We sell bench automation from a catalogue to schools, laboratories and small workshops. They keep asking for a ready-built XYZ three-axis linear module stage, to carry dispensers, cameras, light engraving heads and grippers over their work.

1. Cover an A4 sheet (297 × 210 mm) laid across the machine, with at least 120 mm of vertical travel, all usable before any end-of-travel cut-out.
2. Carry 10 kg at the tool mount. The everyday tool weighs up to 3 kg; with that we want 1,000 km of travel.
3. Reach 150 mm/s across, 200 mm/s front to back and 80 mm/s vertically.
4. Move in steps of 0.1 mm or finer, and return to a point within 0.1 mm.
5. Accept our existing tools: four M4 screws on a 25 mm square.
6. Use our stocked NEMA 23 stepper: 38.1 mm pilot, holes on a 47.14 mm square, 8 mm shaft, body 56 mm long, 0.95 N m holding torque at 2 A.
7. Run from our separate 36 V control cabinet. No mains on the machine.
8. Bolt to the customer's flat table and stay within 750 × 650 mm and 400 mm high, including leads at every position.
9. Weigh no more than 15 kg, so that one person can place it.
10. Find its own start position, and stop before it hits its ends.
11. Work indoors, in dry air with light dust.
12. Let a customer change a motor with hex keys.
13. We plan 300 a year at a works cost of no more than €1,200. We are a machining shop with two fitters, and all new tooling together must stay under €5,000.

The designer's answer:

**What the A4 sheet and the 10 kg ask**

1. **Travel.** I trip each limit switch 5 mm before the end of the range, so every axis needs 10 mm more than its job. Rail holes come every 25 mm, so strokes grow in 25 mm steps.
   - Z: 120 + 10 = 130, so 150 mm.
   - Y: 210 + 10 = 220. A 225 mm stroke would leave 5 mm for clamps and tool offset, so I take 250.
   - X: the cross slide runs between two bases, which costs 70 mm of its module. 297 + 10 + 70 = 377. A 375 mm stroke is just short; 400 leaves a range of 330.

2. **Thrust.** Z is the hard case: 10 kg of tool and about 0.5 kg of carriage weigh 10.5 × 9.81 = 103 N. In Y about 19 kg moves, which needs only 10 N at 0.5 m/s². I rate each drive at 188 N in motion.

**Turning the stocked motor into 188 N**

3. **Ball screws, not belts.** A 20-tooth, 2 mm pitch pulley moves 40 mm a turn. That is 0.2 mm a full step, and 0.33 N m gives 0.33 × 2π / 0.04 = 52 N. Both miss. A 16 mm screw of 10 mm lead gives 10 / 200 = 0.05 mm a step. For 188 N it needs 188 × 0.01 / (2π × 0.9) = 0.33 N m, about a third of the holding torque. A 5 mm lead would need 2,400 rpm for 200 mm/s, where a stepper has much less torque; 10 mm needs 1,200 rpm. At standstill the motor can push about 530 N, so the structure must survive that in a stall.

4. **Bearings.** A pair of 10 × 19 × 5 angular-contact bearings at the motor end takes thrust both ways. The far bearing, 8 × 19 × 6, slides in its bore as the screw warms. A jaw coupling joins the 8 mm shafts.

**One module, repeated**

5. **A common section.** Four driven modules share every milled plate; only profile, rail and screw change length. This serves the cost aim. The profile is 40 × 20 mm, the screw axis is 50 mm above its underside and the tool face 70 mm. A 12 mm rail carries one long MGN12H block per carriage, the same in all modules, so that one carriage serves them all. Its four tool threads lie 1.5 mm off its middle, clear of the block's screws. A second block would make each carriage and module longer, and add five blocks a machine.

6. **Alignment without fitting skill.** Each driven rail lies against a milled shoulder. The motor, bearing and end plates locate on 3 mm dowels held to that shoulder. The motor and end plates stop 0.5 mm above the profile's underside, so a base stands on its profile alone.

**Carrying the beam at both ends**

7. **Two bases, not one.** With a single base, the cross slide and tool (13.4 kg, 131 N) would hang up to 390 mm out: 51 N m in roll on that base. Bases 465 mm apart turn this into vertical forces. The price is a second Y drive.

8. **What the Y blocks still feel.** The tool face is 114 mm ahead of the Y blocks: 98 × 0.114 = 11.2 N m, and about 13.2 N m with the Z module. With the slide at the left end, 405 / 465 = 87% falls on one block: about 11.5 N m. The shorter MGN12C bears hardly more at rest, 13.7 N m, and with a 3 kg tool there it would last about 400 km, not 1,000. The MGN12H bears 36 N m. Half of that, less 1 N m for the weight on the block, lets a 10 kg tool have its centre (17 / 0.87 − 13.2) / 98 = 0.065 m ahead of the tool face. The block is rated at 3,720 N in motion, for 50 km, and 5,880 N at rest. A 3 kg tool puts (29.4 × 0.114 + 2) × 0.87 = 4.7 N m on it, which with 80 N of weight counts as 4.7 × 5,880 / 36 + 80 ≈ 850 N: (3,720 / 850)³ × 50 ≈ 4,200 km. A 10 kg tool that always works at that end wears it out in about 300 km with its centre at the tool face. With its centre 65 mm ahead, 17 N m and 140 N of weight count as 17 × 5,880 / 36 + 140 ≈ 2,920 N, and the block lasts only (3,720 / 2,920)³ × 50 ≈ 100 km.

9. **A beam of two profiles.** The tool face is 122 mm ahead of the beam's blocks, about 14 N m with the Z module. On one rail, a single block would take all of that as twist. A second profile with its own rail and an idle carriage, 48.5 mm above the first, turns it into a push and a pull of 14 / 0.0485 ≈ 290 N. The carriages are 48 mm wide, so 8.5 mm spacers between the 40 mm profiles leave 0.5 mm between them. The upper rail has no shoulder; it is tightened only after both carriages are tied, so it can't fight the lower one.

10. **Uprights.** A saddle on each Y carriage supports the beam. A stall of Z tries to tear the beam upward and back, so the upright's foot is 20 mm deep, on two rows of M4 screws. I estimate 1.3 kN on a screw in that stall, still to be tested.

11. **Squareness of Z.** The adapter plate has a ledge against the driven carriage's side, and two dowels 118 mm apart for the Z profile.

**Leads that follow three axes**

12. A drag chain on top of the beam carries the Z leads. Its 28 mm bend is 5.6 diameters of a 5 mm motor lead. From a shelf behind the beam, all six beam leads run in one sleeve, in a slack loop of 60 mm radius, to the right base. Two 9-pole connectors and one 25-pole connector lead to the cabinet.

13. Seven slotted optical sensors stop the axes: two each for X, Y and Z, and a second Y home sensor, so that homing also squares the beam.

**Making 300 a year**

- **Profiles:** 6063-T6 from one extrusion die, the only dedicated tool and a small one. The rail's shoulder starts as an extruded rib, 0.25 mm oversize, and is milled true; the guide profile loses it.
- **Plates, carriages, uprights, connector boxes:** milled 6061-T6, black anodised, except the boxes and the guide's cap, which stay bright. Casting or moulding tools for so many shapes would break the tooling limit.
- **Lock nuts:** turned from free-cutting hexagon bar.
- **Chain and loop brackets:** laser-cut and bent 2 mm S235, zinc plated. **Switch flags:** 5052 sheet.
- **Bought:** motors, screws with machined ends, rails and blocks, bearings, couplings, chain, sensors, connectors and fasteners.

**Assembly and service**

1. Slide the sprung slot nuts into each profile. Fit rail and dowels.
2. Fit the bearing pair in its plate, and the plate on the profile.
3. Screw the carriage to its block through the empty nut bore, then add screw and nut. Slide this on from the far end and set the lock nut.
4. Fit far bearing, end plate, coupling, motor plate, motor and switches.
5. Set the bases parallel. Add saddles with uprights, the lower beam, spacers, guide and splice plates.
6. Tie both X carriages with the adapter. Run it along the beam and tighten the guide's rail. Hang the Z module.
7. Add chain, loop bracket and the tested harnesses.

To change a motor, lower Z, switch off, pull the motor's plug, loosen one coupling clamp and take out four M5 screws.

**Check against the brief**

| Need | Verdict |
|---|---|
| A4, 120 mm vertical | Met: 320 × 240 × 140 mm between switches; on a bare table, only over work less than 3.5 mm high |
| 10 kg | Missed without power: Z has no brake, and lets the tool sink or drop. With power, met for a centre up to 65 mm ahead of the tool face |
| 1,000 km at 3 kg | To be tested: estimate 4,200 km with the slide at the beam's left end and the tool's centre at the tool face, and less further out |
| Speeds | To be tested: 1,200 rpm at most, torque at speed to be measured |
| 0.1 mm steps | Met: 0.05 mm |
| 0.1 mm return | To be tested |
| Tool and motor patterns | Met: four M4 threads on a 25 mm square; 38.2 mm bore for the pilot, M5 threads on a 47.14 mm square, 8 mm coupling bore |
| 36 V, no mains | No mains: met, only 36 V and 24 V reach the machine. Cabinet: to be confirmed by the buyer; it must also supply 24 V, 0.5 A for the sensors, and hold four 2 A drivers and the Z relay with its resistors |
| Bolted to the table, 750 × 650 × 400 mm | Met as drawn, without the brake: four M4 slot nuts under each base; about 645 × 581 × 354 mm with chain and loop at their furthest |
| 15 kg | Not shown: 13.6 kg, estimated without the brake, which has to fit in the 1.4 kg left |
| Homing and end stops | To be tested: the sensors trip 5 mm before the end of each range, but the stopping distance is still to be measured; without power Z sinks onto its end plate |
| Dry, light dust | To be tested: nuts have wipers and blocks have seals, but the screws are open |
| Motor change | Met: a 2 mm hex key for the clamp, a 4 mm one for the four M5 screws |
| 300 a year at €1,200 | Not costed: bought parts are to be priced, and machining and fitting hours set against two fitters, before release |
| Tooling under €5,000 | Not costed; one profile die, still to be quoted |

**A tool that can fall**

- There is no brake, to save cost. The load turns the Z screw back with about 103 × 0.01 × 0.9 / 2π = 0.15 N m. The cabinet must close the Z windings on resistors, so that Z sinks slowly; it doesn't hold. After a driver fault or a pulled plug a heavy tool drops. Lower Z before switching off. The Z screw needs a spring-applied brake that also closes on a driver fault or a pulled motor plug. Its torque, with a margin over that 0.15 N m, and its cost have to be worked out, and it may take some of the 46 mm of height left for risers.

The brake isn't in the model that follows yet, and no machine can go to a customer before it is.

**Still open**

- A stall of Z, or of one Y motor alone, can overload even the long Y blocks. Z's 530 N puts 530 × 0.114 × 0.87 = 53 N m on a block that bears 36 N m, so the Z driver's current must be cut until a stall stays below that.
- Only the controller keeps the two Y screws in step. Their drivers must detect a stall and stop both motors; what the blocks bear until then has to be worked out.
- The Z module's screw ends 3.5 mm above the table. Taller work needs a sunk table or risers under the bases; the height limit leaves 46 mm for them. I have yet to hear from the buyer how high the work is.

design.py (build123d, millimetres) builds the pieces and their assembly, and ends with product, the parts list, where each made piece names the folder of its shop programs. Its other words: bodies: what moves as one, the first standing still; joins: how the copies of a body hold; joints: a tree, each at 0 in the pose drawn; loops: pins that close a linkage; couples: gears, screws, belts and cables; cables: drawn only; order: each copy with the way it comes from, and how far; show: about six seconds of the product at work; stands: false if it is held, hung or bolted down; mounted: what a wall, door or bench holds; yearly: how many are made in a year; spec: the ratings, loads, sizes and flows of such a product; drives: what moves each axis; tools: tool points with their payload; unit: two parts of one bought reducer or screw; tolerances: datums, sizes and fits that matter, by piece. Part 1 of 3:

FILE: design.py
"""XYZ ball-screw gantry: two base modules, a two-rail cross beam and an upright module, all of one 40 mm series."""
import math
from functools import cache
from itertools import accumulate

from build123d import *


# A module has its own frame: x across, y from the motor plate along the screw, z up from the profile's underside.
STROKE = {"Y": 250, "X": 400, "Z": 150}
DEAD_LENGTH = 127
LENGTH = {axis: stroke + DEAD_LENGTH for axis, stroke in STROKE.items()}
AXIS_H = 50
PLATE_T = 8
LEAD_IN = 0.5

# ISO metric threads: pitch, tap drill, clearance hole
PITCH = {2: 0.4, 2.5: 0.45, 3: 0.5, 4: 0.7, 5: 0.8, 10: 1}
CORE = {3: 2.5, 4: 3.3, 5: 4.2, 10: 9}
CLEAR = {3: 3.4, 4: 4.5, 5: 5.5}
CAP_HEAD = {2.5: (4.5, 2), 3: (5.5, 2.5), 4: (7, 3), 5: (8.5, 4)}  # ISO 4762: diameter, key
BUTTON_HEAD = {3: (5.7, 1.65, 2), 4: (7.6, 2.2, 2.5)}  # ISO 7380: diameter, height, key
SUNK_HEAD = {3: (6.72, 2), 4: (8.96, 2.5), 5: (11.2, 3)}  # ISO 10642: diameter, key
COUNTERSINK = {3: 6.72, 4: 8.96, 5: 11.2}
COUNTERBORE = {4: (8, 4.5), 5: (9.5, 5.2)}
DRILL_PAST = 1.3  # full drill diameter below a blind thread
DRILL_POINT = 140

# Dowels ISO 2338 3 x 8: pressed in to half their length, with the other half in a slip hole
DOWEL_D, DOWEL_L, DOWEL_SLIP, DOWEL_X = 3, 8, 3.05, 17
REAM_DRILL, REAM_PAST = 2.8, 0.5
LEDGE = 1.5  # height of the reference edges that set one link square on the next

# Profile
PROFILE_W, PROFILE_H, PROFILE_R = 40, 20, 1
SLOT_X = 10
SLOT_MOUTH, SLOT_LIP = 4.5, 1.6
SLOT_W, SLOT_DEPTH, SLOT_R = 7.6, 4.8, 0.4
VOID_W, VOID_Z, VOID_R = 10, (3, 14), 2
PORT_THREAD = 15
SHOULDER_W, SHOULDER_H, SHOULDER_STOCK = 1.5, 1, 0.25  # the rail's reference edge, which is milled on a rib
SLOT_NUT_W, SLOT_NUT_L, SLOT_NUT_T, SLOT_NUT_NECK = 7, 11.5, 2.6, (4.3, 1.3)
SPRING_BALL_D, SPRING_BALL_AT = 2.5, 4.2

# MGN12 rail and MGN12H block
RAIL_W, RAIL_H, RAIL_PITCH, RAIL_START = 12, 8, 25, 52
RAIL_SEAT = 3.5
RACE_Z, RACE_R, RACE_X = 5.6, 1.25, 6.4
BLOCK_W, BLOCK_TOP, BLOCK_UNDER, BLOCK_L = 27, 13, 3, 32.4
BLOCK_CAP_T, BLOCK_SEAL_T = 5, 1.5
BLOCK_HOLES, BLOCK_THREAD = (20, 20), 3.5
SEAL_SCREW_X, SEAL_SCREW_Z, SEAL_SCREW_L, SEAL_THREAD = 8.5, 7.5, 9, 3.2

# Ball screw 1610 (two starts) and its DIN 69051 flanged nut
SCREW_D, SCREW_LEAD, SCREW_STARTS = 16, 10, 2
ROOT_D, GROOVE_FLANK = 13, ((0, 0), (1.35, 0.8), (2.2, 1.55))  # along the screw, and above the root
STUB_D, STUB_START = 8, 21.5
JOURNAL_D, JOURNAL_THREAD = 10, (30, 36.5)
COLLAR_D, THREAD_START = 12.5, 46.5
TAIL_D, TAIL_COLLAR_D, TAIL_L = 8, 11, 8.5
TAIL_SUNK = 1  # the floating bearing lies behind the end plate's inner face, which stops the carriage
CLIP_GROOVE_D, CLIP_D, CLIP_T = 7, 14, 0.9
NUT_D, NUT_L = 28, 37  # SFS1610, 47 long with its flange
FLANGE_D, FLANGE_FLATS, FLANGE_T, FLANGE_PCD = 48, 40, 10, 38
FLANGE_ANGLES = (-45, 0, 45, 135, 180, 225)
WIPER_D, WIPER_T = 21, 3
WIPER_BEAD_D, WIPER_BEAD_T = 22, 1

# Carriage: y from the face that takes the nut's flange
CARRIAGE_W, CARRIAGE_L, CARRIAGE_UNDER, CARRIAGE_TOP = 48, 63, 27, 70
CARRIAGE_HOME = 63
CHANNEL_W = 28  # its right wall bears on the block's reference side
PASSAGE_D = 18
NUT_SEAT_L = NUT_L + 1
BLOCK_Y = 39  # the block ends just inside the carriage's rear face, which is the stop
ACCESS_D = 6
BLOCK_SCREW_Z = 36  # the button heads lie below the nut's seat
TOOL_PITCH, TOOL_Y, TOOL_THREAD = 25, 30, 7.7  # off the carriage's middle, clear of the access holes
FLANGE_THREAD = 11.3
FLAG_HOLE_Z, FLAG_THREAD = (45, 55), 5.5

# Plates of a module
MOTOR_PLATE_W, MOTOR_PLATE_H, MOTOR_PLATE_R = 57, 80, 2
PILOT_D, PILOT_BORE, MOTOR_HOLES = 38.1, 38.2, 47.14  # NEMA 23
PILOT_RECESS, SHAFT_HOLE = 2.5, 14
END_PLATE_W, END_PLATE_H, END_PLATE_R = 42, 67, 3
PLATE_LIFT = 0.5  # motor plate and end plate stop short of the underside, so that a base stands on its profile alone
BEARING_PLATE_Y, BEARING_PLATE_T = 47, 10
FOOT_L, FOOT_T, FOOT_HOLE = 22, 8, 17
HEEL_THREAD = 11.3  # an M5 screw from under the profile holds the plate's heel down
BEARING_D, FIXED_BEARING_T, TAIL_BEARING_T = 19, 5, 6
FIXED_INNER_D, TAIL_INNER_D, OUTER_LAND_D, SHIELD_SUNK = 13.1, 11.5, 16.2, 0.3
LIP_D, LIP_T = 17, 1.5
RETAINER_W, RETAINER_T, RETAINER_R, RETAINER_HOLES = 29, 3, 3, 19
# The retainer stands 0.6 off the plate, and 0.2 with both rings at their narrowest. Its screws are set with thread lock at 0.3 N m.
RETAINER_RECESS, RETAINER_RECESS_D, RETAINER_THREAD = 0.9, 19.2, 5.7
LOCK_NUT_FLATS, LOCK_NUT_T, LOCK_NUT_NOSE, LOCK_NUT_NOSE_D = 13, 5, 1.5, 12.5

# NEMA 23 stepper
MOTOR_W, MOTOR_FLANGE_T, MOTOR_FRONT, MOTOR_STACK, MOTOR_REAR = 56.4, 5, 11.5, 33.5, 11
MOTOR_L = MOTOR_FRONT + MOTOR_STACK + MOTOR_REAR
MOTOR_SCALLOP, MOTOR_SCALLOP_R, MOTOR_EDGE_R = 18.2, 6, 2
PILOT_H, SHAFT_D, SHAFT_L, REAR_HOLE_D = 1.6, 8, 21, 9.5
TIE_X, TIE_Y = 25.7, 13.5
ROTOR_D, AIR_GAP, ROTOR_TEETH, MAGNET_T = 30, 0.1, 50, 3
YOKE_D, POLE_W, POLES, COIL_OVERHANG = 47, 5, 8, 3.5
MOTOR_BEARING_D, MOTOR_BEARING_T = 22, 7
OUTLET, OUTLET_AT = (8, 15, 10), 8

# Jaw coupling
COUPLING_D, COUPLING_L, COUPLING_Y, HUB_L = 20, 25, 5, 8.5
SPIDER_T, SPIDER_LEG, SPIDER_CORE = 7, 4.4, 8
CLAMP_X, CLAMP_SEAT, CLAMP_SLIT = 6.7, 2.5, 1

# Limit switches and their flags
SWITCH_HOLES, SWITCH_FOOT, SWITCH_T = 19, (28, 9), 6.4
SWITCH_REACH, SWITCH_TOP, SWITCH_GAP, SWITCH_FLOOR = 10.5, 16.5, (2.5, 7.5), 8.5
SHEET_T, BEND_R = 2, 2
FLAG_W, FLAG_Z, FLAG_R = 12, (20.5, 61), 2
SWITCH_EARLY, SOCKET_AT = 5, (-0.5, 7.2)  # a switch trips so far before the end of the range
BEAM_FLAG_SHIFT, BEAM_FLAG_BEHIND, BEAM_FLAG_LEG = 20, 6, 25.5  # the beam's switches sit on its back

# The gantry
SPAN = 465
Y_TRAVELLED, X_AT, Z_TRAVELLED = 140, 255, 150
X_RANGE = (60, 390)  # of the module's 400, what is free between the saddles, which are its stops
SADDLE_T, SADDLE_FRONT, SADDLE_R = 6, 6, 1
BEAM_BACK, BEAM_OFFSET = 73, 2  # from the Y carriage's flange face and its middle
SADDLE_NECK, SADDLE_REAR, SADDLE_INSIDE_R = 65, 95, 3.5
PAD_W, PAD_Y = 32, (55, BEAM_BACK)  # the beam rests on it, and the upright bears on its rear edge
BEAM_Z = 97.5
SPACER_L, SPACER_T, SPACER_THREAD = 40, 8.5, 9.2
SPLICE_X = (220, 371)
BEAM_HOLES, BEAM_EDGE = 14, 7.5
UPRIGHT_HOLES, UPRIGHT_ROWS, UPRIGHT_THREAD = (-14, 0, 14), (4, 16), 9.7
BUTTRESS_T, BUTTRESS_H = 12, 39
CAP_T = 4
ADAPTER_W, ADAPTER_Z, ADAPTER_EDGE = 40, (54, 188), 8
ADAPTER_LEDGE_W = 5
Z_TOP = 290

# Drag chain: the angle of each link from the fixed end on, which lies at the beam's motor end
CHAIN_PITCH, CHAIN_H, CHAIN_W, CHAIN_INNER_W, CHAIN_BAR, CHAIN_PIN = 20, 19, 24, 16, 1.5, 6
CHAIN_PLAY, CHAIN_FOLD, CHAIN_SAG = 0.2, 42, 2
CHAIN_END_L = 34
CHAIN_END_HOLES, CHAIN_FOOT_HOLES = (18, 28), (14, 26)  # in the moving end and the fixed end
CHAIN_DIMPLE = (1.5, 0.4)
CHAIN_ANGLES = [180] * 19 + [177, 168, 131, 107, 95, 93, 52, 30, 14, 10, 8, 7, 6, 5, 4, 3]
CHAIN_LYING = 14  # these links are hinged too, but never leave the beam, and count as part of it
CHAIN_END_X = -32  # from the upright module's middle
BRACKET_W, BRACKET_LEG, BRACKET_REACH, BRACKET_HOLE_Z = 40, 26, 82, -18
CLINCH_HOLE, CLINCH_SHANK, CLINCH_D, CLINCH_T = 4.2, 0.9, 6.3, 1.5

# Connector boxes for D-sub connectors: x from the mouth that takes the leads, z out from the profile's side
DSUB = {9: (25, 30.8, 17.7, 19.3), 25: (47, 53, 39.8, 41.1)}  # DE-9 and DB-25: screw holes, flange, shell, rear body
DSUB_FLANGE_W, DSUB_FLANGE_T, DSUB_SHELL_W, DSUB_SHELL_H = 12.5, 0.8, 9.2, 5.9
DSUB_REAR_W, DSUB_REAR_R, DSUB_REAR_H, DSUB_PLAY, DSUB_PIN_PITCH, DSUB_ROWS = 10.7, 2.5, 6, 0.7, 2.77, 2.84
BOX_W, BOX_H, BOX_GRIP, BOX_SCREWS, BOX_TAIL = 19, 22, 8, (6, 19), 25  # screws and tail from the way's end
WAY_W, WAY_H, WAY_R, WAY_START, WAY_PAST = 14, 17, 4.5, 6.5, 3.5  # before the first jack screw and past the second
JACK_FLATS, JACK_H, JACK_L = 5, 5, 5
Y1_BOX_Y, Y2_BOX_Y, BEAM_BOX_Y = 311, 140, 285

# Keyed plugs: width, thickness, length, and the depth of the socket
MOTOR_PLUG, SWITCH_PLUG, PLUG_KEY = (12.4, 4.2, 8, 6), (6, 3.2, 7, 4), (1.2, 0.7)  # JST XH and ZH
PLUG_GRIP = 0.04

# Leads, and what holds them
MOTOR_CABLE_D, SWITCH_CABLE_D = 5, 2.5
LEADS_D, LOOP_D = 8, 12.5  # round a motor's lead with its switches', and round the sleeve on the six of the beam
CABLE_CLIP_W, CABLE_CLIP_REACH, CABLE_CLIP_AT = 10, 12, (-6, 52)
ANCHOR_L, ANCHOR_W, ANCHOR_H, ANCHOR_REACH, TIE_TO_BOX = 19, 9.5, 4.5, 11, 14
BAND_W, BAND_T, CHAIN_TIE_X, CHAIN_TIE_W = 3.6, 1, 15, 15
BEAM_TIE_X, Z_TIE_Y, Z_TWIN_TIE_Y = (110, 410), 170, 65  # anchors that keep the long switch leads off the screws and flags
SHELF_X, SHELF_Z, SHELF_W, SHELF_REACH, SHELF_LEG = 501, 120, 24, 60, 39  # the loop bracket
LOOP_BEND_Y = 395  # where the slack loop leaves the table
TABLE_NUTS_Y = (60, 320)

# Worked out from the sizes above
BLOCK_FACE = PROFILE_H + BLOCK_TOP
Y_FLANGE = CARRIAGE_HOME + Y_TRAVELLED
BEAM_Y = Y_FLANGE + BEAM_BACK
BEAM_START = BEAM_OFFSET - SPACER_L / 2
BEAM_END = BEAM_START + LENGTH["X"]
GUIDE_Z = BEAM_Z + PROFILE_W + SPACER_T
SPACER_Z = (BEAM_Z + GUIDE_Z) / 2
SADDLE_TOP = CARRIAGE_TOP + SADDLE_T
BEAM_ROWS = [z + side * SLOT_X for z in (BEAM_Z, GUIDE_Z) for side in (-1, 1)]
PAD_H = BEAM_Z - PROFILE_W / 2 - SADDLE_TOP
ADAPTER_Y = BEAM_Y - CARRIAGE_TOP
Z_BACK = ADAPTER_Y - PLATE_T
BEARING_PAIR_Y = BEARING_PLATE_Y - LIP_T - 2 * FIXED_BEARING_T
HEEL_Y = BEARING_PLATE_Y - BEARING_PLATE_T / 2
CHANNEL_X = (BLOCK_W - CHANNEL_W) / 2
ADAPTER_LEDGE = BEAM_Z - CARRIAGE_W / 2


def grid(across, along, centre=(0, 0)):
    return [(centre[0] + i * across / 2, centre[1] + j * along / 2) for j in (-1, 1) for i in (-1, 1)]


def polar(radius, degrees, centre=(0, 0)):
    return centre[0] + radius * math.cos(math.radians(degrees)), centre[1] + radius * math.sin(math.radians(degrees))


PORTS = [(-SLOT_X, PROFILE_H / 2), (SLOT_X, PROFILE_H / 2)]
END_DOWELS = [(x, PROFILE_H - PROFILE_W / 2 + DOWEL_X) for x in (-DOWEL_X, DOWEL_X)]
HEEL_DOWELS = [(x, HEEL_Y) for x in (-DOWEL_X, DOWEL_X)]
TOOL_HOLES = grid(TOOL_PITCH, TOOL_PITCH, (0, TOOL_Y))
ACCESS_HOLES = grid(*BLOCK_HOLES, (0, BLOCK_Y))
FLANGE_HOLES = [polar(FLANGE_PCD / 2, a) for a in FLANGE_ANGLES]
MOTOR_SCREWS = grid(MOTOR_HOLES, MOTOR_HOLES)
TIE_HOLES = grid(2 * TIE_X, 2 * TIE_Y)
RETAINER_SCREWS = grid(RETAINER_HOLES, RETAINER_HOLES)
UPRIGHT_FEET = [(BEAM_OFFSET + x, BEAM_BACK + y) for y in UPRIGHT_ROWS for x in UPRIGHT_HOLES]
ADAPTER_SUNK = [p for z in (BEAM_Z, GUIDE_Z) for p in grid(TOOL_PITCH, TOOL_PITCH, (CARRIAGE_L / 2 - TOOL_Y, z))]
ADAPTER_DOWELS = [(0, ADAPTER_Z[0] + ADAPTER_EDGE), (0, ADAPTER_Z[1] - ADAPTER_EDGE)]
ADAPTER_HOLES = [(x, z) for _, z in ADAPTER_DOWELS for x in (-SLOT_X, SLOT_X)]
Z_DOWELS = [(x, Z_TOP - z) for x, z in ADAPTER_DOWELS]
SHELF_HOLES = [(0, z - SHELF_Z) for z in BEAM_ROWS[:2]]
CHAIN_Y = BEAM_Y - PROFILE_H / 2
CHAIN_STEPS = [Vector(math.cos(math.radians(a)), 0, math.sin(math.radians(a))) * CHAIN_PITCH for a in CHAIN_ANGLES]
CHAIN_START = Vector(X_AT + CHAIN_END_X - sum(s.X for s in CHAIN_STEPS), CHAIN_Y, GUIDE_Z + PROFILE_W / 2 + CHAIN_H / 2)
CHAIN_PIVOTS = list(accumulate(CHAIN_STEPS, initial=CHAIN_START))
BRACKET_Z = CHAIN_PIVOTS[-1].Z - CHAIN_H / 2
BRACKET_NUTS = [(CHAIN_END_X + x, CHAIN_Y - Z_BACK) for x in CHAIN_END_HOLES]
BRACKET_TIE_HOLES = [(CHAIN_TIE_X, CHAIN_Y - Z_BACK + side * CHAIN_TIE_W / 2) for side in (-1, 1)]
BRACKET_HOLES = [(x, BRACKET_HOLE_Z) for x in (-SLOT_X, SLOT_X)]

ON = (Align.CENTER, Align.CENTER, Align.MIN)
UNDER = (Align.CENTER, Align.CENTER, Align.MAX)
FOOT_LINE = (Align.CENTER, Align.MIN)
UP, DOWN, AHEAD, BACK, RIGHT, LEFT = (0, 0, 1), (0, 0, -1), (0, -1, 0), (0, 1, 0), (1, 0, 0), (-1, 0, 0)


def facing(at, way, x=None):
    """The place at a point with its z along a way."""
    return Plane(origin=at, x_dir=x or (BACK if way[0] else RIGHT), z_dir=way).location


MOTOR_SOCKET = Pos((MOTOR_W + OUTLET[0]) / 2, 0, OUTLET_AT + OUTLET[2] - MOTOR_L)
SWITCH_SOCKET = facing((SWITCH_T / 2, *SOCKET_AT), RIGHT, UP)


def rail_holes(length):
    return [RAIL_START + RAIL_PITCH * (k + 0.5) for k in range(round((length - RAIL_START) / RAIL_PITCH))]


def beam_holes(rows):
    return [(side * BEAM_HOLES / 2, z) for z in rows for side in (-1, 1)]


def box_layout(pins):
    """Along a connector box: its connector's middle, its two jack screws, the end of its way, and its two screws."""
    jacks = (WAY_START, WAY_START + DSUB[pins][0])
    way_end = jacks[1] + WAY_PAST
    return sum(jacks) / 2, jacks, way_end, [way_end + x for x in BOX_SCREWS]


# Features that several pieces share. Each cuts at the current locations, from the face inward.
def bore(d, depth):
    Cylinder(d / 2, depth, align=UNDER, mode=Mode.SUBTRACT)


def sink(d, hole):
    Cone(hole / 2, d / 2, (d - hole) / 2, align=UNDER, mode=Mode.SUBTRACT)


def lead_in(d):
    sink(d + 2 * LEAD_IN, d)


def drilled(d, depth):
    bore(d, depth)
    with Locations((0, 0, -depth)):
        Cone(0, d / 2, d / 2 / math.tan(math.radians(DRILL_POINT / 2)), align=UNDER, mode=Mode.SUBTRACT)


def blind_thread(d, depth):
    bore(d, depth)
    drilled(CORE[d], depth + DRILL_PAST)


def dowel_seat():
    bore(DOWEL_D, DOWEL_L / 2)
    drilled(REAM_DRILL, DOWEL_L / 2 + REAM_PAST)


def dowel_slip():
    bore(DOWEL_SLIP, DOWEL_L / 2 + REAM_PAST)
    drilled(REAM_DRILL, DOWEL_L / 2 + 2 * REAM_PAST)


def countersunk(d, depth):
    bore(CLEAR[d], depth)
    sink(COUNTERSINK[d], CLEAR[d])


def plug_section(plug):
    """A plug or its socket, with the key off centre on one side."""
    width, thickness = plug[:2]
    with BuildSketch() as section:
        Rectangle(thickness, width)
        with Locations((thickness / 2, width / 4)):
            Rectangle(2 * PLUG_KEY[1], PLUG_KEY[0])
    return section.sketch


def counterbored(d, depth):
    bore(CLEAR[d], depth)
    bore(*COUNTERBORE[d])


# ---- Made pieces ----
@cache
def profile_section(as_extruded=False):
    mouths = [Location((x, z), a) for x in (-SLOT_X, SLOT_X) for z, a in ((0, 0), (PROFILE_H, 180))]
    mouths += [Location((side * PROFILE_W / 2, PROFILE_H / 2), side * 90) for side in (-1, 1)]
    with BuildSketch() as section:
        Rectangle(PROFILE_W, PROFILE_H, align=FOOT_LINE)
        fillet(section.vertices(), PROFILE_R)
        with Locations(*mouths):
            Rectangle(SLOT_MOUTH, SLOT_DEPTH, align=FOOT_LINE, mode=Mode.SUBTRACT)
            with Locations((0, SLOT_LIP)):
                RectangleRounded(SLOT_W, SLOT_DEPTH - SLOT_LIP, SLOT_R, align=FOOT_LINE, mode=Mode.SUBTRACT)
        with Locations((0, VOID_Z[0])):
            RectangleRounded(VOID_W, VOID_Z[1] - VOID_Z[0], VOID_R, align=FOOT_LINE, mode=Mode.SUBTRACT)
        with Locations(*PORTS):
            Circle(CORE[5] / 2, mode=Mode.SUBTRACT)
        if as_extruded:
            with Locations((RAIL_W / 2 - SHOULDER_STOCK, PROFILE_H)):
                Rectangle(SHOULDER_W + SHOULDER_STOCK, SHOULDER_H, align=Align.MIN)
    return section.sketch


def make_profile(length, driven=True, back_dowels=()):
    """A driven profile has the rail's shoulder and the dowel holes of its three plates, all from one zero."""
    section = Plane.XZ * profile_section()
    ends = ((0, AHEAD), (length, BACK))
    with BuildPart() as profile:
        extrude(section, length, dir=BACK)
        with Locations(*[facing((x, y, z), way) for y, way in ends for x, z in PORTS]):
            bore(5, PORT_THREAD)
        with Locations(*[(0, y, PROFILE_H) for y in rail_holes(length)]):
            bore(3, PROFILE_H - VOID_Z[1] + 1)
        if driven:
            with Locations((RAIL_W / 2, RAIL_START, PROFILE_H)):
                Box(SHOULDER_W, length - RAIL_START, SHOULDER_H, align=Align.MIN)
            with Locations(*[facing((x, y, z), way) for y, way in ends for x, z in END_DOWELS], *[(x, y, PROFILE_H) for x, y in HEEL_DOWELS]):
                dowel_seat()
            with Locations(facing((0, HEEL_Y, 0), DOWN)):
                bore(CLEAR[5], PROFILE_H)
                bore(COUNTERBORE[5][0], VOID_Z[1])
        for x, y in back_dowels:
            with Locations(facing((x, y, 0), DOWN)):
                bore(DOWEL_SLIP, VOID_Z[0] + 1)
    return profile.part


def make_base_profile():
    return make_profile(LENGTH["Y"])


def make_beam_profile():
    return make_profile(LENGTH["X"])


def make_guide_profile():
    """It has no shoulder: its rail is free to follow the driven one until it is tightened."""
    return make_profile(LENGTH["X"], driven=False)


def make_z_profile():
    return make_profile(LENGTH["Z"], back_dowels=Z_DOWELS)


def make_motor_plate():
    with BuildPart() as plate:
        with BuildSketch(), Locations((0, PLATE_LIFT)):
            RectangleRounded(MOTOR_PLATE_W, MOTOR_PLATE_H - PLATE_LIFT, MOTOR_PLATE_R, align=FOOT_LINE)
        extrude(amount=PLATE_T)
        with Locations((0, AXIS_H, PLATE_T)):
            bore(SHAFT_HOLE, PLATE_T)
            bore(PILOT_BORE, PILOT_RECESS)
            lead_in(PILOT_BORE)
            with Locations(*MOTOR_SCREWS):
                bore(5, PLATE_T)
        with Locations(*[(x, y, PLATE_T) for x, y in PORTS]):
            counterbored(5, PLATE_T)
        with Locations(*[facing((x, y, 0), DOWN) for x, y in END_DOWELS]):
            dowel_slip()
    return plate.part


def make_end_plate():
    with BuildPart() as plate:
        with BuildSketch() as outline, Locations((0, PLATE_LIFT)):
            Rectangle(END_PLATE_W, END_PLATE_H - PLATE_LIFT, align=FOOT_LINE)
            fillet(outline.vertices().group_by(Axis.Y)[-1], END_PLATE_R)
        extrude(amount=PLATE_T)
        with Locations((0, AXIS_H, PLATE_T)):
            bore(BEARING_D, PLATE_T)
        with Locations(facing((0, AXIS_H, 0), DOWN)):
            lead_in(BEARING_D)
        with Locations(*[(x, y, PLATE_T) for x, y in PORTS]):
            counterbored(5, PLATE_T)
        with Locations(*[facing((x, y, 0), DOWN) for x, y in END_DOWELS]):
            dowel_slip()
    return plate.part


def make_bearing_plate():
    """Two dowels take the screw's thrust. The peak of 530 N pulls on the heel screw with 940 N, a fifth of its preload."""
    with BuildPart() as plate:
        with BuildSketch() as outline:
            Rectangle(END_PLATE_W, END_PLATE_H - PROFILE_H, align=FOOT_LINE)
            fillet(outline.vertices().group_by(Axis.Y)[-1], END_PLATE_R)
        extrude(amount=BEARING_PLATE_T)
        with BuildSketch():
            Rectangle(END_PLATE_W, FOOT_T, align=FOOT_LINE)
        extrude(amount=FOOT_L)
        with Locations((0, AXIS_H - PROFILE_H, BEARING_PLATE_T)):
            bore(LIP_D, BEARING_PLATE_T)
            bore(BEARING_D, BEARING_PLATE_T - LIP_T)
            lead_in(BEARING_D)
            with Locations(*RETAINER_SCREWS):
                blind_thread(3, RETAINER_THREAD)
        with Locations(*[facing((x, FOOT_T, FOOT_HOLE), BACK) for x in (-SLOT_X, SLOT_X)]):
            bore(CLEAR[4], FOOT_T)
        with Locations(facing((0, 0, BEARING_PLATE_T / 2), AHEAD)):
            blind_thread(5, HEEL_THREAD)
        with Locations(*[facing((x, 0, BEARING_PLATE_T / 2), AHEAD) for x, _ in HEEL_DOWELS]):
            dowel_slip()
    return plate.part


def make_bearing_retainer():
    with BuildPart() as retainer:
        with BuildSketch():
            RectangleRounded(RETAINER_W, RETAINER_W, RETAINER_R)
            Circle(LIP_D / 2, mode=Mode.SUBTRACT)
        extrude(amount=RETAINER_T)
        with Locations(facing((0, 0, 0), DOWN)):
            bore(RETAINER_RECESS_D, RETAINER_RECESS)
        with Locations(*[(x, y, RETAINER_T) for x, y in RETAINER_SCREWS]):
            countersunk(3, RETAINER_T)
    return retainer.part


def make_lock_nut():
    """Preloads the bearing pair, and is set with thread lock."""
    with BuildPart() as nut:
        Cylinder(LOCK_NUT_NOSE_D / 2, LOCK_NUT_NOSE, align=ON)
        with BuildSketch(Plane.XY.offset(LOCK_NUT_NOSE)):
            RegularPolygon(LOCK_NUT_FLATS / 2, 6, major_radius=False)
        extrude(amount=LOCK_NUT_T - LOCK_NUT_NOSE)
        Hole(JOURNAL_D / 2)
    return nut.part


def make_carriage():
    with BuildPart() as carriage:
        with BuildSketch(Plane.XZ), Locations((0, CARRIAGE_UNDER)):
            Rectangle(CARRIAGE_W, CARRIAGE_TOP - CARRIAGE_UNDER, align=FOOT_LINE)
            with Locations((CHANNEL_X, 0)):
                Rectangle(CHANNEL_W, BLOCK_FACE - CARRIAGE_UNDER, align=FOOT_LINE, mode=Mode.SUBTRACT)
        extrude(amount=-CARRIAGE_L)
        with Locations(facing((0, 0, AXIS_H), AHEAD)):
            bore(PASSAGE_D, CARRIAGE_L)
            bore(NUT_D, NUT_SEAT_L)
            lead_in(NUT_D)
            with Locations(*FLANGE_HOLES):
                blind_thread(5, FLANGE_THREAD)
        with Locations(*[(x, y, CARRIAGE_TOP) for x, y in ACCESS_HOLES]):
            bore(ACCESS_D, CARRIAGE_TOP - BLOCK_SCREW_Z)
            bore(CLEAR[3], CARRIAGE_TOP - BLOCK_FACE)
        with Locations(*[(x, y, CARRIAGE_TOP) for x, y in TOOL_HOLES]):
            blind_thread(4, TOOL_THREAD)
        with Locations(*[facing((way[0] * CARRIAGE_W / 2, CARRIAGE_L / 2, z), way) for way in (LEFT, RIGHT) for z in FLAG_HOLE_Z]):
            blind_thread(3, FLAG_THREAD)
    return carriage.part


def make_saddle_plate():
    """Its tail is thicker, and the step bears on the carriage's rear face."""
    with BuildPart() as saddle:
        with BuildSketch(Plane.XY.offset(-LEDGE)) as outline:
            with Locations((0, SADDLE_FRONT)):
                Rectangle(CARRIAGE_W, SADDLE_NECK - SADDLE_FRONT, align=FOOT_LINE)
            with Locations((BEAM_START, SADDLE_NECK)):
                Rectangle(CARRIAGE_W / 2 - BEAM_START, SADDLE_REAR - SADDLE_NECK, align=Align.MIN)
            fillet(outline.vertices().sort_by_distance((BEAM_START, SADDLE_NECK, 0))[0], SADDLE_INSIDE_R)
            fillet(outline.vertices().group_by(Axis.Y)[-1], SADDLE_R)
        extrude(amount=LEDGE + SADDLE_T)
        Box(CARRIAGE_W, CARRIAGE_L, LEDGE, align=(Align.CENTER, Align.MIN, Align.MAX), mode=Mode.SUBTRACT)
        with BuildSketch(Plane.XY.offset(SADDLE_T)), Locations((BEAM_OFFSET, PAD_Y[0])):
            Rectangle(PAD_W, PAD_Y[1] - PAD_Y[0], align=FOOT_LINE)
        extrude(amount=PAD_H)
        with Locations(*[(x, y, SADDLE_T) for x, y in TOOL_HOLES[:2]]):
            bore(CLEAR[4], SADDLE_T)
        with Locations(*[(x, y, SADDLE_T) for x, y in TOOL_HOLES[2:]], *[facing((x, y, -LEDGE), DOWN) for x, y in UPRIGHT_FEET]):
            countersunk(4, LEDGE + SADDLE_T)
    return saddle.part


def make_upright():
    """A buttress makes its foot 20 deep, on two rows of screws: a stall of Z at the end of the beam pulls on each with 1.3 kN."""
    with BuildPart() as upright:
        with BuildSketch() as outline:
            Rectangle(SPACER_L, BEAM_ROWS[-1] + BEAM_EDGE - SADDLE_TOP, align=FOOT_LINE)
            fillet(outline.vertices().group_by(Axis.Y)[-1], END_PLATE_R)
        extrude(amount=PLATE_T)
        Box(SPACER_L, BUTTRESS_H, BUTTRESS_T, align=(Align.CENTER, Align.MIN, Align.MAX))
        with Locations(*[(x, z - SADDLE_TOP, PLATE_T) for x, z in beam_holes([*BEAM_ROWS, SPACER_Z])]):
            bore(CLEAR[4], PLATE_T)
        with Locations(*[(x, z - SADDLE_TOP) for x, z in beam_holes(BEAM_ROWS[:2])]):
            bore(COUNTERBORE[4][0], BUTTRESS_T)
        with Locations(*[facing((x, 0, PLATE_T - y), AHEAD) for y in UPRIGHT_ROWS for x in UPRIGHT_HOLES]):
            blind_thread(4, UPRIGHT_THREAD)
    return upright.part


def make_splice_plate():
    with BuildPart() as plate:
        with BuildSketch():
            RectangleRounded(SPACER_L, BEAM_ROWS[2] - BEAM_ROWS[1] + 2 * BEAM_EDGE, END_PLATE_R)
            with Locations(*[(x, z - SPACER_Z) for x, z in beam_holes([*BEAM_ROWS[1:3], SPACER_Z])]):
                Circle(CLEAR[4] / 2, mode=Mode.SUBTRACT)
        extrude(amount=PLATE_T)
    return plate.part


def make_beam_spacer():
    with BuildPart() as spacer:
        Box(SPACER_L, SPACER_T, PROFILE_H, align=UNDER)
        with Locations(*beam_holes([0])):
            blind_thread(4, SPACER_THREAD)
    return spacer.part


def make_guide_cap():
    with BuildPart() as cap:
        with BuildSketch():
            RectangleRounded(PROFILE_W, PROFILE_H, PROFILE_R, align=FOOT_LINE)
        extrude(amount=CAP_T)
        with Locations(*[(x, y, CAP_T) for x, y in PORTS]):
            countersunk(5, CAP_T)
    return cap.part


def make_adapter_plate():
    """Its ledge bears on the side of the driven carriage."""
    with BuildPart() as plate:
        with BuildSketch(), Locations((0, ADAPTER_Z[0])):
            Rectangle(ADAPTER_W, ADAPTER_Z[1] - ADAPTER_Z[0], align=FOOT_LINE)
        extrude(amount=PLATE_T)
        with Locations((0, ADAPTER_LEDGE)):
            Box(ADAPTER_W, ADAPTER_LEDGE_W, LEDGE, align=(Align.CENTER, Align.MAX, Align.MAX))
        with Locations(*[(x, y, PLATE_T) for x, y in ADAPTER_DOWELS]):
            dowel_seat()
        with Locations(*[(x, y, PLATE_T) for x, y in ADAPTER_SUNK]):
            counterbored(4, PLATE_T)
        with Locations(*[(x, y, PLATE_T) for x, y in ADAPTER_HOLES]):
            bore(CLEAR[4], PLATE_T)
    return plate.part


def angle_section(along_x, along_y):
    """A bent angle with its outer corner at the origin."""
    with BuildSketch() as section:
        Rectangle(along_x, SHEET_T, align=Align.MIN)
        Rectangle(SHEET_T, along_y, align=Align.MIN)
        fillet(section.vertices().sort_by_distance((SHEET_T, SHEET_T, 0))[0], BEND_R)
        fillet(section.vertices().sort_by_distance((0, 0, 0))[0], BEND_R + SHEET_T)
    return section.sketch


def make_chain_bracket():
    section = Plane(origin=(0, 0, 0), x_dir=BACK, z_dir=LEFT) * angle_section(BRACKET_REACH, BRACKET_LEG)
    with BuildPart() as bracket:
        extrude(section, BRACKET_W / 2, both=True)
        with Locations(*BRACKET_NUTS):
            bore(CLINCH_HOLE, SHEET_T)
        with Locations(*BRACKET_TIE_HOLES):
            bore(CLEAR[4], SHEET_T)
        with Locations(*[facing((x, 0, z), AHEAD) for x, z in BRACKET_HOLES]):
            bore(CLEAR[4], SHEET_T)
    return bracket.part


def make_loop_bracket():
    """A shelf behind the beam, which starts the slack loop level and high above the connectors."""
    section = Plane(origin=(0, 0, 0), x_dir=BACK, z_dir=LEFT) * angle_section(SHELF_REACH, SHELF_LEG)
    with BuildPart() as bracket:
        extrude(section, SHELF_W / 2, both=True)
        with Locations(CABLE_CLIP_AT):
            bore(4, SHEET_T)
        with Locations(*[facing((x, 0, z), AHEAD) for x, z in SHELF_HOLES]):
            bore(CLEAR[4], SHEET_T)
    return bracket.part


def make_box(pins):
    """Its way is open toward the profile, so it goes on and lifts off with its connector and leads."""
    middle, jacks, way_end, screws = box_layout(pins)
    with BuildPart() as box:
        Box(way_end + BOX_TAIL, BOX_W, BOX_H, align=(Align.MIN, Align.CENTER, Align.MIN))
        with BuildSketch():
            RectangleRounded(2 * way_end, WAY_W, WAY_R)
        extrude(amount=WAY_H, mode=Mode.SUBTRACT)
        with BuildSketch(), Locations((middle, 0)):
            RectangleRounded(DSUB[pins][3] + DSUB_PLAY, DSUB_REAR_W + DSUB_PLAY, DSUB_REAR_R)
        extrude(amount=BOX_H, mode=Mode.SUBTRACT)
        with Locations(*[(x, 0, BOX_H) for x in jacks]):
            bore(3, BOX_H - WAY_H)
        with Locations(*[(x, 0, BOX_H) for x in screws]):
            bore(CLEAR[4], BOX_H)
            bore(COUNTERBORE[4][0], BOX_H - BOX_GRIP)
    return box.part


def make_connector_box():
    return make_box(9)


def make_beam_connector_box():
    return make_box(25)


def make_beam_flag():
    section = Pos(0, 0, FLAG_W / 2) * angle_section(FLAG_Z[1] + BEAM_FLAG_BEHIND, BEAM_FLAG_LEG)
    with BuildPart() as flag:
        extrude(section, FLAG_W + BEAM_FLAG_SHIFT, dir=DOWN)
        with Locations(*[facing((z + BEAM_FLAG_BEHIND, 0, 0), AHEAD) for z in FLAG_HOLE_Z]):
            bore(CLEAR[3], SHEET_T)
    return flag.part


def make_switch_flag():
    with BuildPart() as flag:
        with BuildSketch():
            with Locations((0, FLAG_Z[0])):
                RectangleRounded(FLAG_W, FLAG_Z[1] - FLAG_Z[0], FLAG_R, align=FOOT_LINE)
            with Locations(*[(0, z) for z in FLAG_HOLE_Z]):
                Circle(CLEAR[3] / 2, mode=Mode.SUBTRACT)
        extrude(amount=SHEET_T)
    return flag.part


# ---- Bought pieces ----
def hex_socket(key, top, depth):
    with BuildSketch(Plane.XY.offset(top)) as socket:
        RegularPolygon(key / 2, 6, major_radius=False)
    extrude(socket.sketch, -depth, mode=Mode.SUBTRACT)


def shank(d, length):
    Cylinder(d / 2, length - 0.12 * d, align=UNDER)
    with Locations((0, 0, 0.12 * d - length)):
        Cone(0.38 * d, d / 2, 0.12 * d, align=UNDER)


@cache
def make_cap_screw(d, length):
    head, key = CAP_HEAD[d]
    with BuildPart() as screw:
        Cylinder(head / 2, d, align=ON)
        chamfer(screw.edges().sort_by(Axis.Z)[-1], 0.09 * d)
        shank(d, length)
        hex_socket(key, d, 0.55 * d)
    return screw.part


@cache
def make_button_screw(d, length):
    head, height, key = BUTTON_HEAD[d]
    with BuildPart() as screw:
        with BuildSketch(Plane.XZ):
            with BuildLine():
                Polyline((0.2 * head, height), (0, height), (0, 0), (head / 2, 0), (head / 2, 0.15 * height))
                RadiusArc((head / 2, 0.15 * height), (0.2 * head, height), -0.6 * head)
            make_face()
        revolve(axis=Axis.Z)
        shank(d, length)
        hex_socket(key, height, 0.6 * height)
    return screw.part


@cache
def make_sunk_screw(d, length):
    head, key = SUNK_HEAD[d]
    with BuildPart() as screw:
        Cone(d / 2, head / 2, (head - d) / 2, align=UNDER)
        shank(d, length)
        hex_socket(key, 0, 0.44 * d)
    return screw.part


def make_slot_nut():
    """x along the slot. Its sprung ball bears on the slot's floor and keeps it against the lips, wherever it is set; the ball is drawn pressed in."""
    with BuildPart() as nut:
        Box(SLOT_NUT_L, SLOT_NUT_W, SLOT_NUT_T, align=UNDER)
        Box(SLOT_NUT_L, *SLOT_NUT_NECK, align=ON)
        Hole(2)
        with Locations((SPRING_BALL_AT, 0, SLOT_LIP - SLOT_DEPTH + SPRING_BALL_D / 2)):
            Sphere(SPRING_BALL_D / 2)
    return nut.part


def make_dowel():
    with BuildPart() as dowel:
        Cylinder(DOWEL_D / 2, DOWEL_L, align=ON)
        chamfer(dowel.edges().filter_by(GeomType.CIRCLE), 0.1 * DOWEL_D)
    return dowel.part


def make_plug(plug):
    """The mouth of its socket is at z = 0. Its crimped contacts are left out"""
    width, thickness, length, depth = plug
    section = Pos(0, 0, -depth) * plug_section((width + PLUG_GRIP, thickness + PLUG_GRIP))
    with BuildPart() as housing:
        extrude(section, length)
    return housing.part


def make_ring(inside, outside, width):
    with BuildPart() as ring:
        with BuildSketch():
            Circle(outside / 2)
            Circle(inside / 2, mode=Mode.SUBTRACT)
        extrude(amount=width)
    return ring.part


def make_outer_ring(inner_ring_d, width):
    """With the balls and shields, which lie below its faces, as one body"""
    with BuildPart() as ring:
        Cylinder(BEARING_D / 2, width, align=ON)
        Hole(inner_ring_d / 2 + 0.05)
        with Locations((0, 0, width), facing((0, 0, 0), DOWN)):
            bore(OUTER_LAND_D, SHIELD_SUNK)
    return ring.part


def make_clinch_nut():
    with BuildPart() as nut:
        Cylinder(CLINCH_D / 2, CLINCH_T, align=ON)
        Cylinder(CLINCH_HOLE / 2, CLINCH_SHANK, align=UNDER)
        Hole(1.5)
    return nut.part


def make_tail_clip():
    with BuildPart() as clip:
        with BuildSketch():
            Circle(CLIP_D / 2)
            Circle(CLIP_GROOVE_D / 2, mode=Mode.SUBTRACT)
            Rectangle(0.83 * CLIP_GROOVE_D, CLIP_D, align=(Align.CENTER, Align.MAX), mode=Mode.SUBTRACT)
        extrude(amount=CLIP_T)
    return clip.part


def rail_section(play=0):
    with BuildSketch() as section:
        Rectangle(RAIL_W + 2 * play, RAIL_H + play, align=FOOT_LINE)
        chamfer(section.vertices().group_by(Axis.Y)[-1], 0.4)
        with Locations((-RACE_X, RACE_Z), (RACE_X, RACE_Z)):
            Circle(RACE_R - play, mode=Mode.SUBTRACT)
    return Plane.XZ * section.sketch


def make_rail(length):
    section = Pos(0, RAIL_START) * rail_section()
    with BuildPart() as rail:
        extrude(section, length - RAIL_START, dir=BACK)
        with Locations(*[(0, y, RAIL_H) for y in rail_holes(length)]):
            bore(3.5, RAIL_H)
            bore(6, RAIL_H - RAIL_SEAT)
    return rail.part


def make_block_slice(length, inset, play, seal_hole=2.3):
    """A length of the guide block round the rail: its steel body, a return cap or an end seal."""
    rail = rail_section(play)
    with BuildPart() as part:
        with BuildSketch(Plane.XZ), Locations((0, BLOCK_UNDER)):
            RectangleRounded(BLOCK_W - 2 * inset, BLOCK_TOP - BLOCK_UNDER - inset, 0.5, align=FOOT_LINE)
        extrude(amount=length / 2, both=True)
        extrude(rail, length, both=True, mode=Mode.SUBTRACT)
        with Locations(*[facing((x, way[1] * length / 2, SEAL_SCREW_Z), way) for way in (AHEAD, BACK) for x in (-SEAL_SCREW_X, SEAL_SCREW_X)]):
            bore(seal_hole, SEAL_THREAD)
    return part.part


def make_guide_block():
    body = make_block_slice(BLOCK_L, 0, 0.03, 2)
    with BuildPart() as block:
        add(body)
        with Locations(*[(x, y, BLOCK_TOP) for x, y in grid(*BLOCK_HOLES)]):
            bore(3, BLOCK_THREAD)
    return block.part


def make_seal_screw():
    with BuildPart() as screw:
        Cylinder(1.75, 1, align=ON)
        fillet(screw.edges().sort_by(Axis.Z)[-1], 0.6)
        shank(2, SEAL_SCREW_L)
        with Locations((0, 0, 1)):
            Box(2, 0.5, 0.6, align=UNDER, mode=Mode.SUBTRACT)
            Box(0.5, 2, 0.6, align=UNDER, mode=Mode.SUBTRACT)
    return screw.part


@cache
def track_lead():
    """One lead of the rolled track along z, with a ball groove for each start."""
    flank = [(ROOT_D / 2 + rise, along) for along, rise in GROOVE_FLANK]
    points = [(r, -along) for r, along in flank[:0:-1]] + flank
    with BuildPart() as groove:
        with BuildSketch(Plane.XZ):
            with BuildLine():
                Spline(*points)
                Line(points[-1], points[0])
            make_face()
        sweep(path=Edge.make_helix(SCREW_LEAD, SCREW_LEAD, SCREW_D / 2), is_frenet=True)
    with BuildPart() as lead:
        Cylinder(SCREW_D / 2, SCREW_LEAD, rotation=(0, 0, 45), align=ON)
        with Locations(*[(0, 0, k * SCREW_LEAD / SCREW_STARTS) for k in range(-SCREW_STARTS, SCREW_STARTS + 1)]):
            add(groove.part, mode=Mode.SUBTRACT)
    return lead.part


def ball_track(turns):
    """The rolled length of the screw: that lead, repeated."""
    faces = track_lead().faces()
    first, last = faces.filter_by(GeomType.PLANE).sort_by(Axis.Z)
    flanks = [Pos(0, 0, k * SCREW_LEAD) * face for k in range(turns) for face in faces.filter_by(GeomType.PLANE, reverse=True)]
    return Solid(Shell([first, *flanks, Pos(0, 0, (turns - 1) * SCREW_LEAD) * last]))


def make_ball_screw(length):
    turns = round((length - THREAD_START) // SCREW_LEAD)
    track, thread_end = Pos(0, 0, THREAD_START) * ball_track(turns), THREAD_START + turns * SCREW_LEAD
    shoulder, tail_shoulder = BEARING_PLATE_Y - LIP_T, length + TAIL_SUNK
    groove, tip = tail_shoulder + TAIL_BEARING_T, tail_shoulder + TAIL_L
    drive_end = [(0, STUB_START), (STUB_D / 2 - LEAD_IN, STUB_START), (STUB_D / 2, STUB_START + LEAD_IN), (STUB_D / 2, JOURNAL_THREAD[0]),
                 (JOURNAL_D / 2 - LEAD_IN, JOURNAL_THREAD[0]), (JOURNAL_D / 2, JOURNAL_THREAD[0] + LEAD_IN), (JOURNAL_D / 2, shoulder),
                 (COLLAR_D / 2, shoulder), (COLLAR_D / 2, THREAD_START), (0, THREAD_START)]
    tail = [(0, thread_end), (TAIL_COLLAR_D / 2, thread_end), (TAIL_COLLAR_D / 2, tail_shoulder), (TAIL_D / 2, tail_shoulder), (TAIL_D / 2, groove),
            (CLIP_GROOVE_D / 2, groove), (CLIP_GROOVE_D / 2, groove + CLIP_T + 0.05), (TAIL_D / 2, groove + CLIP_T + 0.05),
            (TAIL_D / 2, tip - 0.3), (TAIL_D / 2 - 0.3, tip), (0, tip)]
    with BuildPart() as screw:
        with BuildSketch(Plane.XZ):
            Polygon(*drive_end, align=None)
            Polygon(*tail, align=None)
        revolve(axis=Axis.Z)
        add(track)
    return screw.part


def make_ball_nut():
    with BuildPart() as nut:
        with BuildSketch():
            Circle(FLANGE_D / 2)
            Rectangle(FLANGE_D, FLANGE_FLATS, mode=Mode.INTERSECT)
        extrude(amount=FLANGE_T)
        chamfer(nut.faces().sort_by(Axis.Z)[-1].edges(), LEAD_IN)
        Cylinder(NUT_D / 2 - 0.01, NUT_L, align=UNDER)
        chamfer(nut.edges().sort_by(Axis.Z)[0], LEAD_IN)
        Hole(SCREW_D / 2 + 0.1)
        with Locations((0, 0, FLANGE_T), facing((0, 0, -NUT_L), DOWN)):
            bore(WIPER_D, WIPER_T)
            with Locations((0, 0, -WIPER_T / 2)):
                Cylinder(WIPER_BEAD_D / 2, WIPER_BEAD_T, mode=Mode.SUBTRACT)
        with Locations(*[(x, y, FLANGE_T) for x, y in FLANGE_HOLES]):
            bore(CLEAR[5], FLANGE_T)
    return nut.part


def make_nut_wiper():
    with BuildPart() as wiper:
        Cylinder(WIPER_D / 2, WIPER_T, align=ON)
        with Locations((0, 0, WIPER_T / 2)):
            Cylinder(WIPER_BEAD_D / 2, WIPER_BEAD_T)
        Hole(SCREW_D / 2 + 0.1)
    return wiper.part


@cache
def motor_outline():
    with BuildSketch() as outline:
        Rectangle(MOTOR_W, MOTOR_W)
        with Locations(*grid(2 * (MOTOR_SCALLOP + 10), 2 * (MOTOR_SCALLOP + 10))):
            RectangleRounded(20, 20, MOTOR_SCALLOP_R, mode=Mode.SUBTRACT)
        fillet(outline.vertices().filter_by(lambda v: max(abs(v.X), abs(v.Y)) > MOTOR_W / 2 - 0.01), MOTOR_EDGE_R)
        with Locations(*TIE_HOLES):
            Circle(1.5, mode=Mode.SUBTRACT)
    return outline.sketch


def make_motor_front_cap():
    outline = motor_outline()
    with BuildPart() as cap:
        extrude(outline, -MOTOR_FRONT)
        with BuildSketch():
            RectangleRounded(MOTOR_W, MOTOR_W, 4)
            with Locations(*MOTOR_SCREWS):
                Circle(2.6, mode=Mode.SUBTRACT)
        extrude(amount=-MOTOR_FLANGE_T)
        Cylinder(PILOT_D / 2, PILOT_H, align=ON)
        Hole(SHAFT_D / 2 + 1)
        with Locations(*TIE_HOLES):
            bore(3, MOTOR_FRONT)
            bore(5.8, 3.2)
        with Locations(facing((0, 0, -MOTOR_FRONT), DOWN)):
            bore(YOKE_D + 0.5, COIL_OVERHANG + 0.5)
            bore(MOTOR_BEARING_D, COIL_OVERHANG + 0.5 + MOTOR_BEARING_T)
    return cap.part


def make_motor_stator():
    outline = motor_outline()
    with BuildPart() as stator:
        with BuildSketch(Plane.XY.offset(-MOTOR_FRONT)):
            add(outline)
            Circle(YOKE_D / 2, mode=Mode.SUBTRACT)
            with PolarLocations(YOKE_D / 2 - 4, POLES):
                Rectangle(10, POLE_W)
            Circle(ROTOR_D / 2 + 1.6)
            with PolarLocations(ROTOR_D / 2 + 1, POLES, 180 / POLES):
                Rectangle(3, 2, mode=Mode.SUBTRACT)
            Circle(ROTOR_D / 2 + AIR_GAP, mode=Mode.SUBTRACT)
        extrude(amount=-MOTOR_STACK)
    return stator.part


def make_motor_winding():
    middle, coil_r = -MOTOR_FRONT - MOTOR_STACK / 2, ROTOR_D / 2 + 4.5
    with BuildPart() as winding:
        with Locations((0, 0, middle)), PolarLocations(coil_r, POLES):
            Box(5, POLE_W + 7, MOTOR_STACK + 2 * COIL_OVERHANG - 1)
            Box(5, POLE_W, MOTOR_STACK, mode=Mode.SUBTRACT)
        with BuildSketch(Plane.XY.offset(middle - MOTOR_STACK / 2 - COIL_OVERHANG)):
            Circle(coil_r + 1)
            Circle(coil_r - 1, mode=Mode.SUBTRACT)
        extrude(amount=1.5)
    return winding.part


def make_motor_rear_cap():
    outline, socket = Pos(0, 0, -MOTOR_L) * motor_outline(), MOTOR_SOCKET * plug_section(MOTOR_PLUG)
    with BuildPart() as cap:
        extrude(outline, MOTOR_REAR)
        chamfer(cap.faces().sort_by(Axis.Z)[0].outer_wire().edges(), 0.6)
        with Locations((MOTOR_W / 2, 0, OUTLET_AT - MOTOR_L)):
            Box(*OUTLET, align=(Align.MIN, Align.CENTER, Align.MIN))
        extrude(socket, -MOTOR_PLUG[3], mode=Mode.SUBTRACT)
        with Locations((0, 0, MOTOR_REAR - MOTOR_L)):
            bore(YOKE_D + 0.5, COIL_OVERHANG + 0.5)
            bore(MOTOR_BEARING_D, MOTOR_REAR - 2)
            bore(REAR_HOLE_D, MOTOR_REAR)
        with Locations(facing((0, 0, -MOTOR_L), DOWN)):
            lead_in(REAR_HOLE_D)
    return cap.part


def make_motor_rotor():
    middle, half = -MOTOR_FRONT - MOTOR_STACK / 2, (MOTOR_STACK - MAGNET_T) / 2 - 1
    with BuildPart() as rotor:
        with Locations((0, 0, SHAFT_L)):
            Cylinder(SHAFT_D / 2, SHAFT_L + MOTOR_L - 2, align=UNDER)
        chamfer(rotor.edges().filter_by(GeomType.CIRCLE), LEAD_IN)
        with Locations((SHAFT_D / 2 - 0.5, 0, SHAFT_L)):
            Box(1, SHAFT_D, 15, align=(Align.MIN, Align.CENTER, Align.MAX), mode=Mode.SUBTRACT)
        with Locations((0, 0, middle)):
            Cylinder(ROTOR_D / 2 - 2, MAGNET_T)
        for side in (-1, 1):
            with BuildSketch(Plane.XY.offset(middle + side * MAGNET_T / 2)):
                Circle(ROTOR_D / 2)
                with PolarLocations(ROTOR_D / 2, ROTOR_TEETH, side * 90 / ROTOR_TEETH):
                    Rectangle(1.6, 1, mode=Mode.SUBTRACT)
            extrude(amount=side * half)
    return rotor.part

def make_coupling_hub():
    with BuildPart() as hub:
        Cylinder(COUPLING_D / 2, HUB_L, align=ON)
        chamfer(hub.edges().sort_by(Axis.Z)[0], 0.3)
        with BuildSketch(Plane.XY.offset(HUB_L)):
            with Locations(Rot(0, 0, 45), Rot(0, 0, 225)), Locations((SPIDER_LEG / 2, SPIDER_LEG / 2)):
                Rectangle(COUPLING_D, COUPLING_D, align=Align.MIN)
            Circle(COUPLING_D / 2, mode=Mode.INTERSECT)
            Circle(SPIDER_CORE / 2 + 0.2, mode=Mode.SUBTRACT)
        extrude(amount=COUPLING_L - 2 * HUB_L - 0.5)
        with Locations((0, 0, HUB_L)):
            bore(STUB_D, HUB_L)
        Box(COUPLING_D, CLAMP_SLIT, HUB_L, align=(Align.MIN, Align.CENTER, Align.MIN), mode=Mode.SUBTRACT)
        with Locations(facing((CLAMP_X, CLAMP_SEAT, HUB_L / 2), BACK)):
            bore(2.5, COUPLING_D)
            bore(2.8, CLAMP_SEAT)
            Cylinder(2.4, COUPLING_D, align=ON, mode=Mode.SUBTRACT)
    return hub.part


def make_coupling_spider():
    with BuildPart() as spider:
        with BuildSketch():
            Rectangle(COUPLING_D, SPIDER_LEG, rotation=45)
            Rectangle(COUPLING_D, SPIDER_LEG, rotation=-45)
            Circle(SPIDER_CORE / 2)
            Circle(COUPLING_D / 2 - 0.1, mode=Mode.INTERSECT)
        extrude(amount=SPIDER_T / 2, both=True)
    return spider.part


def make_limit_switch():
    """x along the module, y up its side from the slot, z outward."""
    socket = SWITCH_SOCKET * plug_section(SWITCH_PLUG)
    with BuildPart() as switch:
        with BuildSketch():
            RectangleRounded(*SWITCH_FOOT, 2)
            with Locations((-SWITCH_HOLES / 2, 0), (SWITCH_HOLES / 2, 0)):
                Circle(CLEAR[4] / 2, mode=Mode.SUBTRACT)
        extrude(amount=SHEET_T)
        with Locations((0, -SWITCH_FOOT[1] / 2)):
            Box(SWITCH_T, SWITCH_TOP + SWITCH_FOOT[1] / 2, SWITCH_REACH, align=(Align.CENTER, Align.MIN, Align.MIN))
        with Locations((0, SWITCH_FLOOR, SWITCH_GAP[0])):
            Box(SWITCH_T, SWITCH_TOP, SWITCH_GAP[1] - SWITCH_GAP[0], align=(Align.CENTER, Align.MIN, Align.MIN), mode=Mode.SUBTRACT)
        extrude(socket, -SWITCH_PLUG[3], mode=Mode.SUBTRACT)
    return switch.part


def make_connector(count):
    """A D-sub with crimped pins. Its flange bears on z = 0, with the D shell above and the body that holds the pins below."""
    holes, flange, shell_l, rear = DSUB[count]
    pins = [((k - (row - 1) / 2) * DSUB_PIN_PITCH, side * DSUB_ROWS / 2) for row, side in ((count // 2 + 1, -1), (count // 2, 1)) for k in range(row)]
    with BuildPart() as connector:
        with BuildSketch():
            RectangleRounded(flange, DSUB_FLANGE_W, 1)
            with Locations((-holes / 2, 0), (holes / 2, 0)):
                Circle(1.6, mode=Mode.SUBTRACT)
        extrude(amount=DSUB_FLANGE_T)
        with BuildSketch(Plane.XY.offset(DSUB_FLANGE_T)) as shell:
            Trapezoid(shell_l + 1, DSUB_SHELL_W, 80)
            fillet(shell.vertices(), 2.9)
            offset(amount=-0.4, mode=Mode.SUBTRACT)
        extrude(amount=DSUB_SHELL_H)
        with BuildSketch():
            RectangleRounded(rear, DSUB_REAR_W, DSUB_REAR_R)
        extrude(amount=-DSUB_REAR_H)
        with Locations(*pins):
            Cylinder(0.5, DSUB_SHELL_H, align=ON)
    return connector.part


def make_jack_screw():
    with BuildPart() as screw:
        with BuildSketch():
            RegularPolygon(JACK_FLATS / 2, 6, major_radius=False, rotation=30)
        extrude(amount=JACK_H)
        shank(3, JACK_L)
        with Locations((0, 0, JACK_H)):
            bore(3, JACK_H - 1)
    return screw.part


def make_tie_anchor(bundle):
    """The leads run along x. The anchor and the tie drawn round them are one body"""
    with BuildPart() as anchor:
        with Locations((ANCHOR_L / 2 - ANCHOR_W / 2, 0)):
            Box(ANCHOR_L, ANCHOR_W, SHEET_T, align=ON)
        Hole(CLEAR[4] / 2)
        with Locations((ANCHOR_REACH, 0)):
            Box(BAND_W + 2, ANCHOR_W, ANCHOR_H - BAND_T / 2, align=ON)
        with BuildSketch(Plane.YZ.offset(ANCHOR_REACH)), Locations((0, ANCHOR_H + bundle / 2)):
            Circle(bundle / 2 + BAND_T)
            Circle(bundle / 2, mode=Mode.SUBTRACT)
        extrude(amount=BAND_W / 2, both=True)
    return anchor.part


def make_cable_tie():
    """Through the chain bracket, whose top is z = 0, and over the three leads."""
    inside = (CHAIN_TIE_W - BAND_T, SHEET_T + MOTOR_CABLE_D + 0.2)
    with BuildPart() as tie:
        with BuildSketch(Plane.YZ), Locations((0, inside[1] / 2 - SHEET_T)):
            RectangleRounded(inside[0] + 2 * BAND_T, inside[1] + 2 * BAND_T, BAND_T)
            Rectangle(*inside, mode=Mode.SUBTRACT)
        extrude(amount=BAND_W / 2, both=True)
        with Locations((0, inside[0] / 2, BAND_T)):
            Box(BAND_W + 2, 4, 4, align=(Align.CENTER, Align.MIN, Align.MIN))
    return tie.part


def make_cable_clip():
    with BuildPart() as clip:
        with BuildSketch(Plane.XZ):
            with Locations((-CABLE_CLIP_W / 2, 0)):
                Rectangle(CABLE_CLIP_REACH + CABLE_CLIP_W / 2, SHEET_T, align=Align.MIN)
            with Locations((CABLE_CLIP_REACH, LOOP_D / 2 + 1)):
                Circle(LOOP_D / 2 + 1)
                Circle(LOOP_D / 2, mode=Mode.SUBTRACT)
        extrude(amount=CABLE_CLIP_W / 2, both=True)
        Hole(CLEAR[4] / 2)
    return clip.part


def chain_recess(pivot, way):
    """The room in a side plate that the next link's plate sweeps, up to its fold. x along the link, z toward the inside of the bend."""
    radius = CHAIN_H / 2 + CHAIN_PLAY
    with BuildSketch() as recess:
        with Locations((pivot, 0)):
            Circle(radius)
        Polygon(*[(pivot + way * x, z) for x, z in ((-7, radius), (-7, 0), (-3, 0), (-3, -radius), (radius, -radius), (radius, radius))][::way], align=None)
    return Plane.XZ * recess.sketch


def chain_pin_end(pivot):
    step = (CHAIN_W + CHAIN_INNER_W) / 4 - CHAIN_PLAY / 2
    recess = chain_recess(pivot, 1)
    for side in (-1, 1):
        extrude(Pos(0, side * step) * recess, CHAIN_W, dir=(0, side, 0), mode=Mode.SUBTRACT)
        with Locations(facing((pivot, side * step, 0), (0, side, 0))):
            Cylinder(CHAIN_PIN / 2 - CHAIN_PLAY / 2, CHAIN_W / 2 - step - 0.6, align=ON)
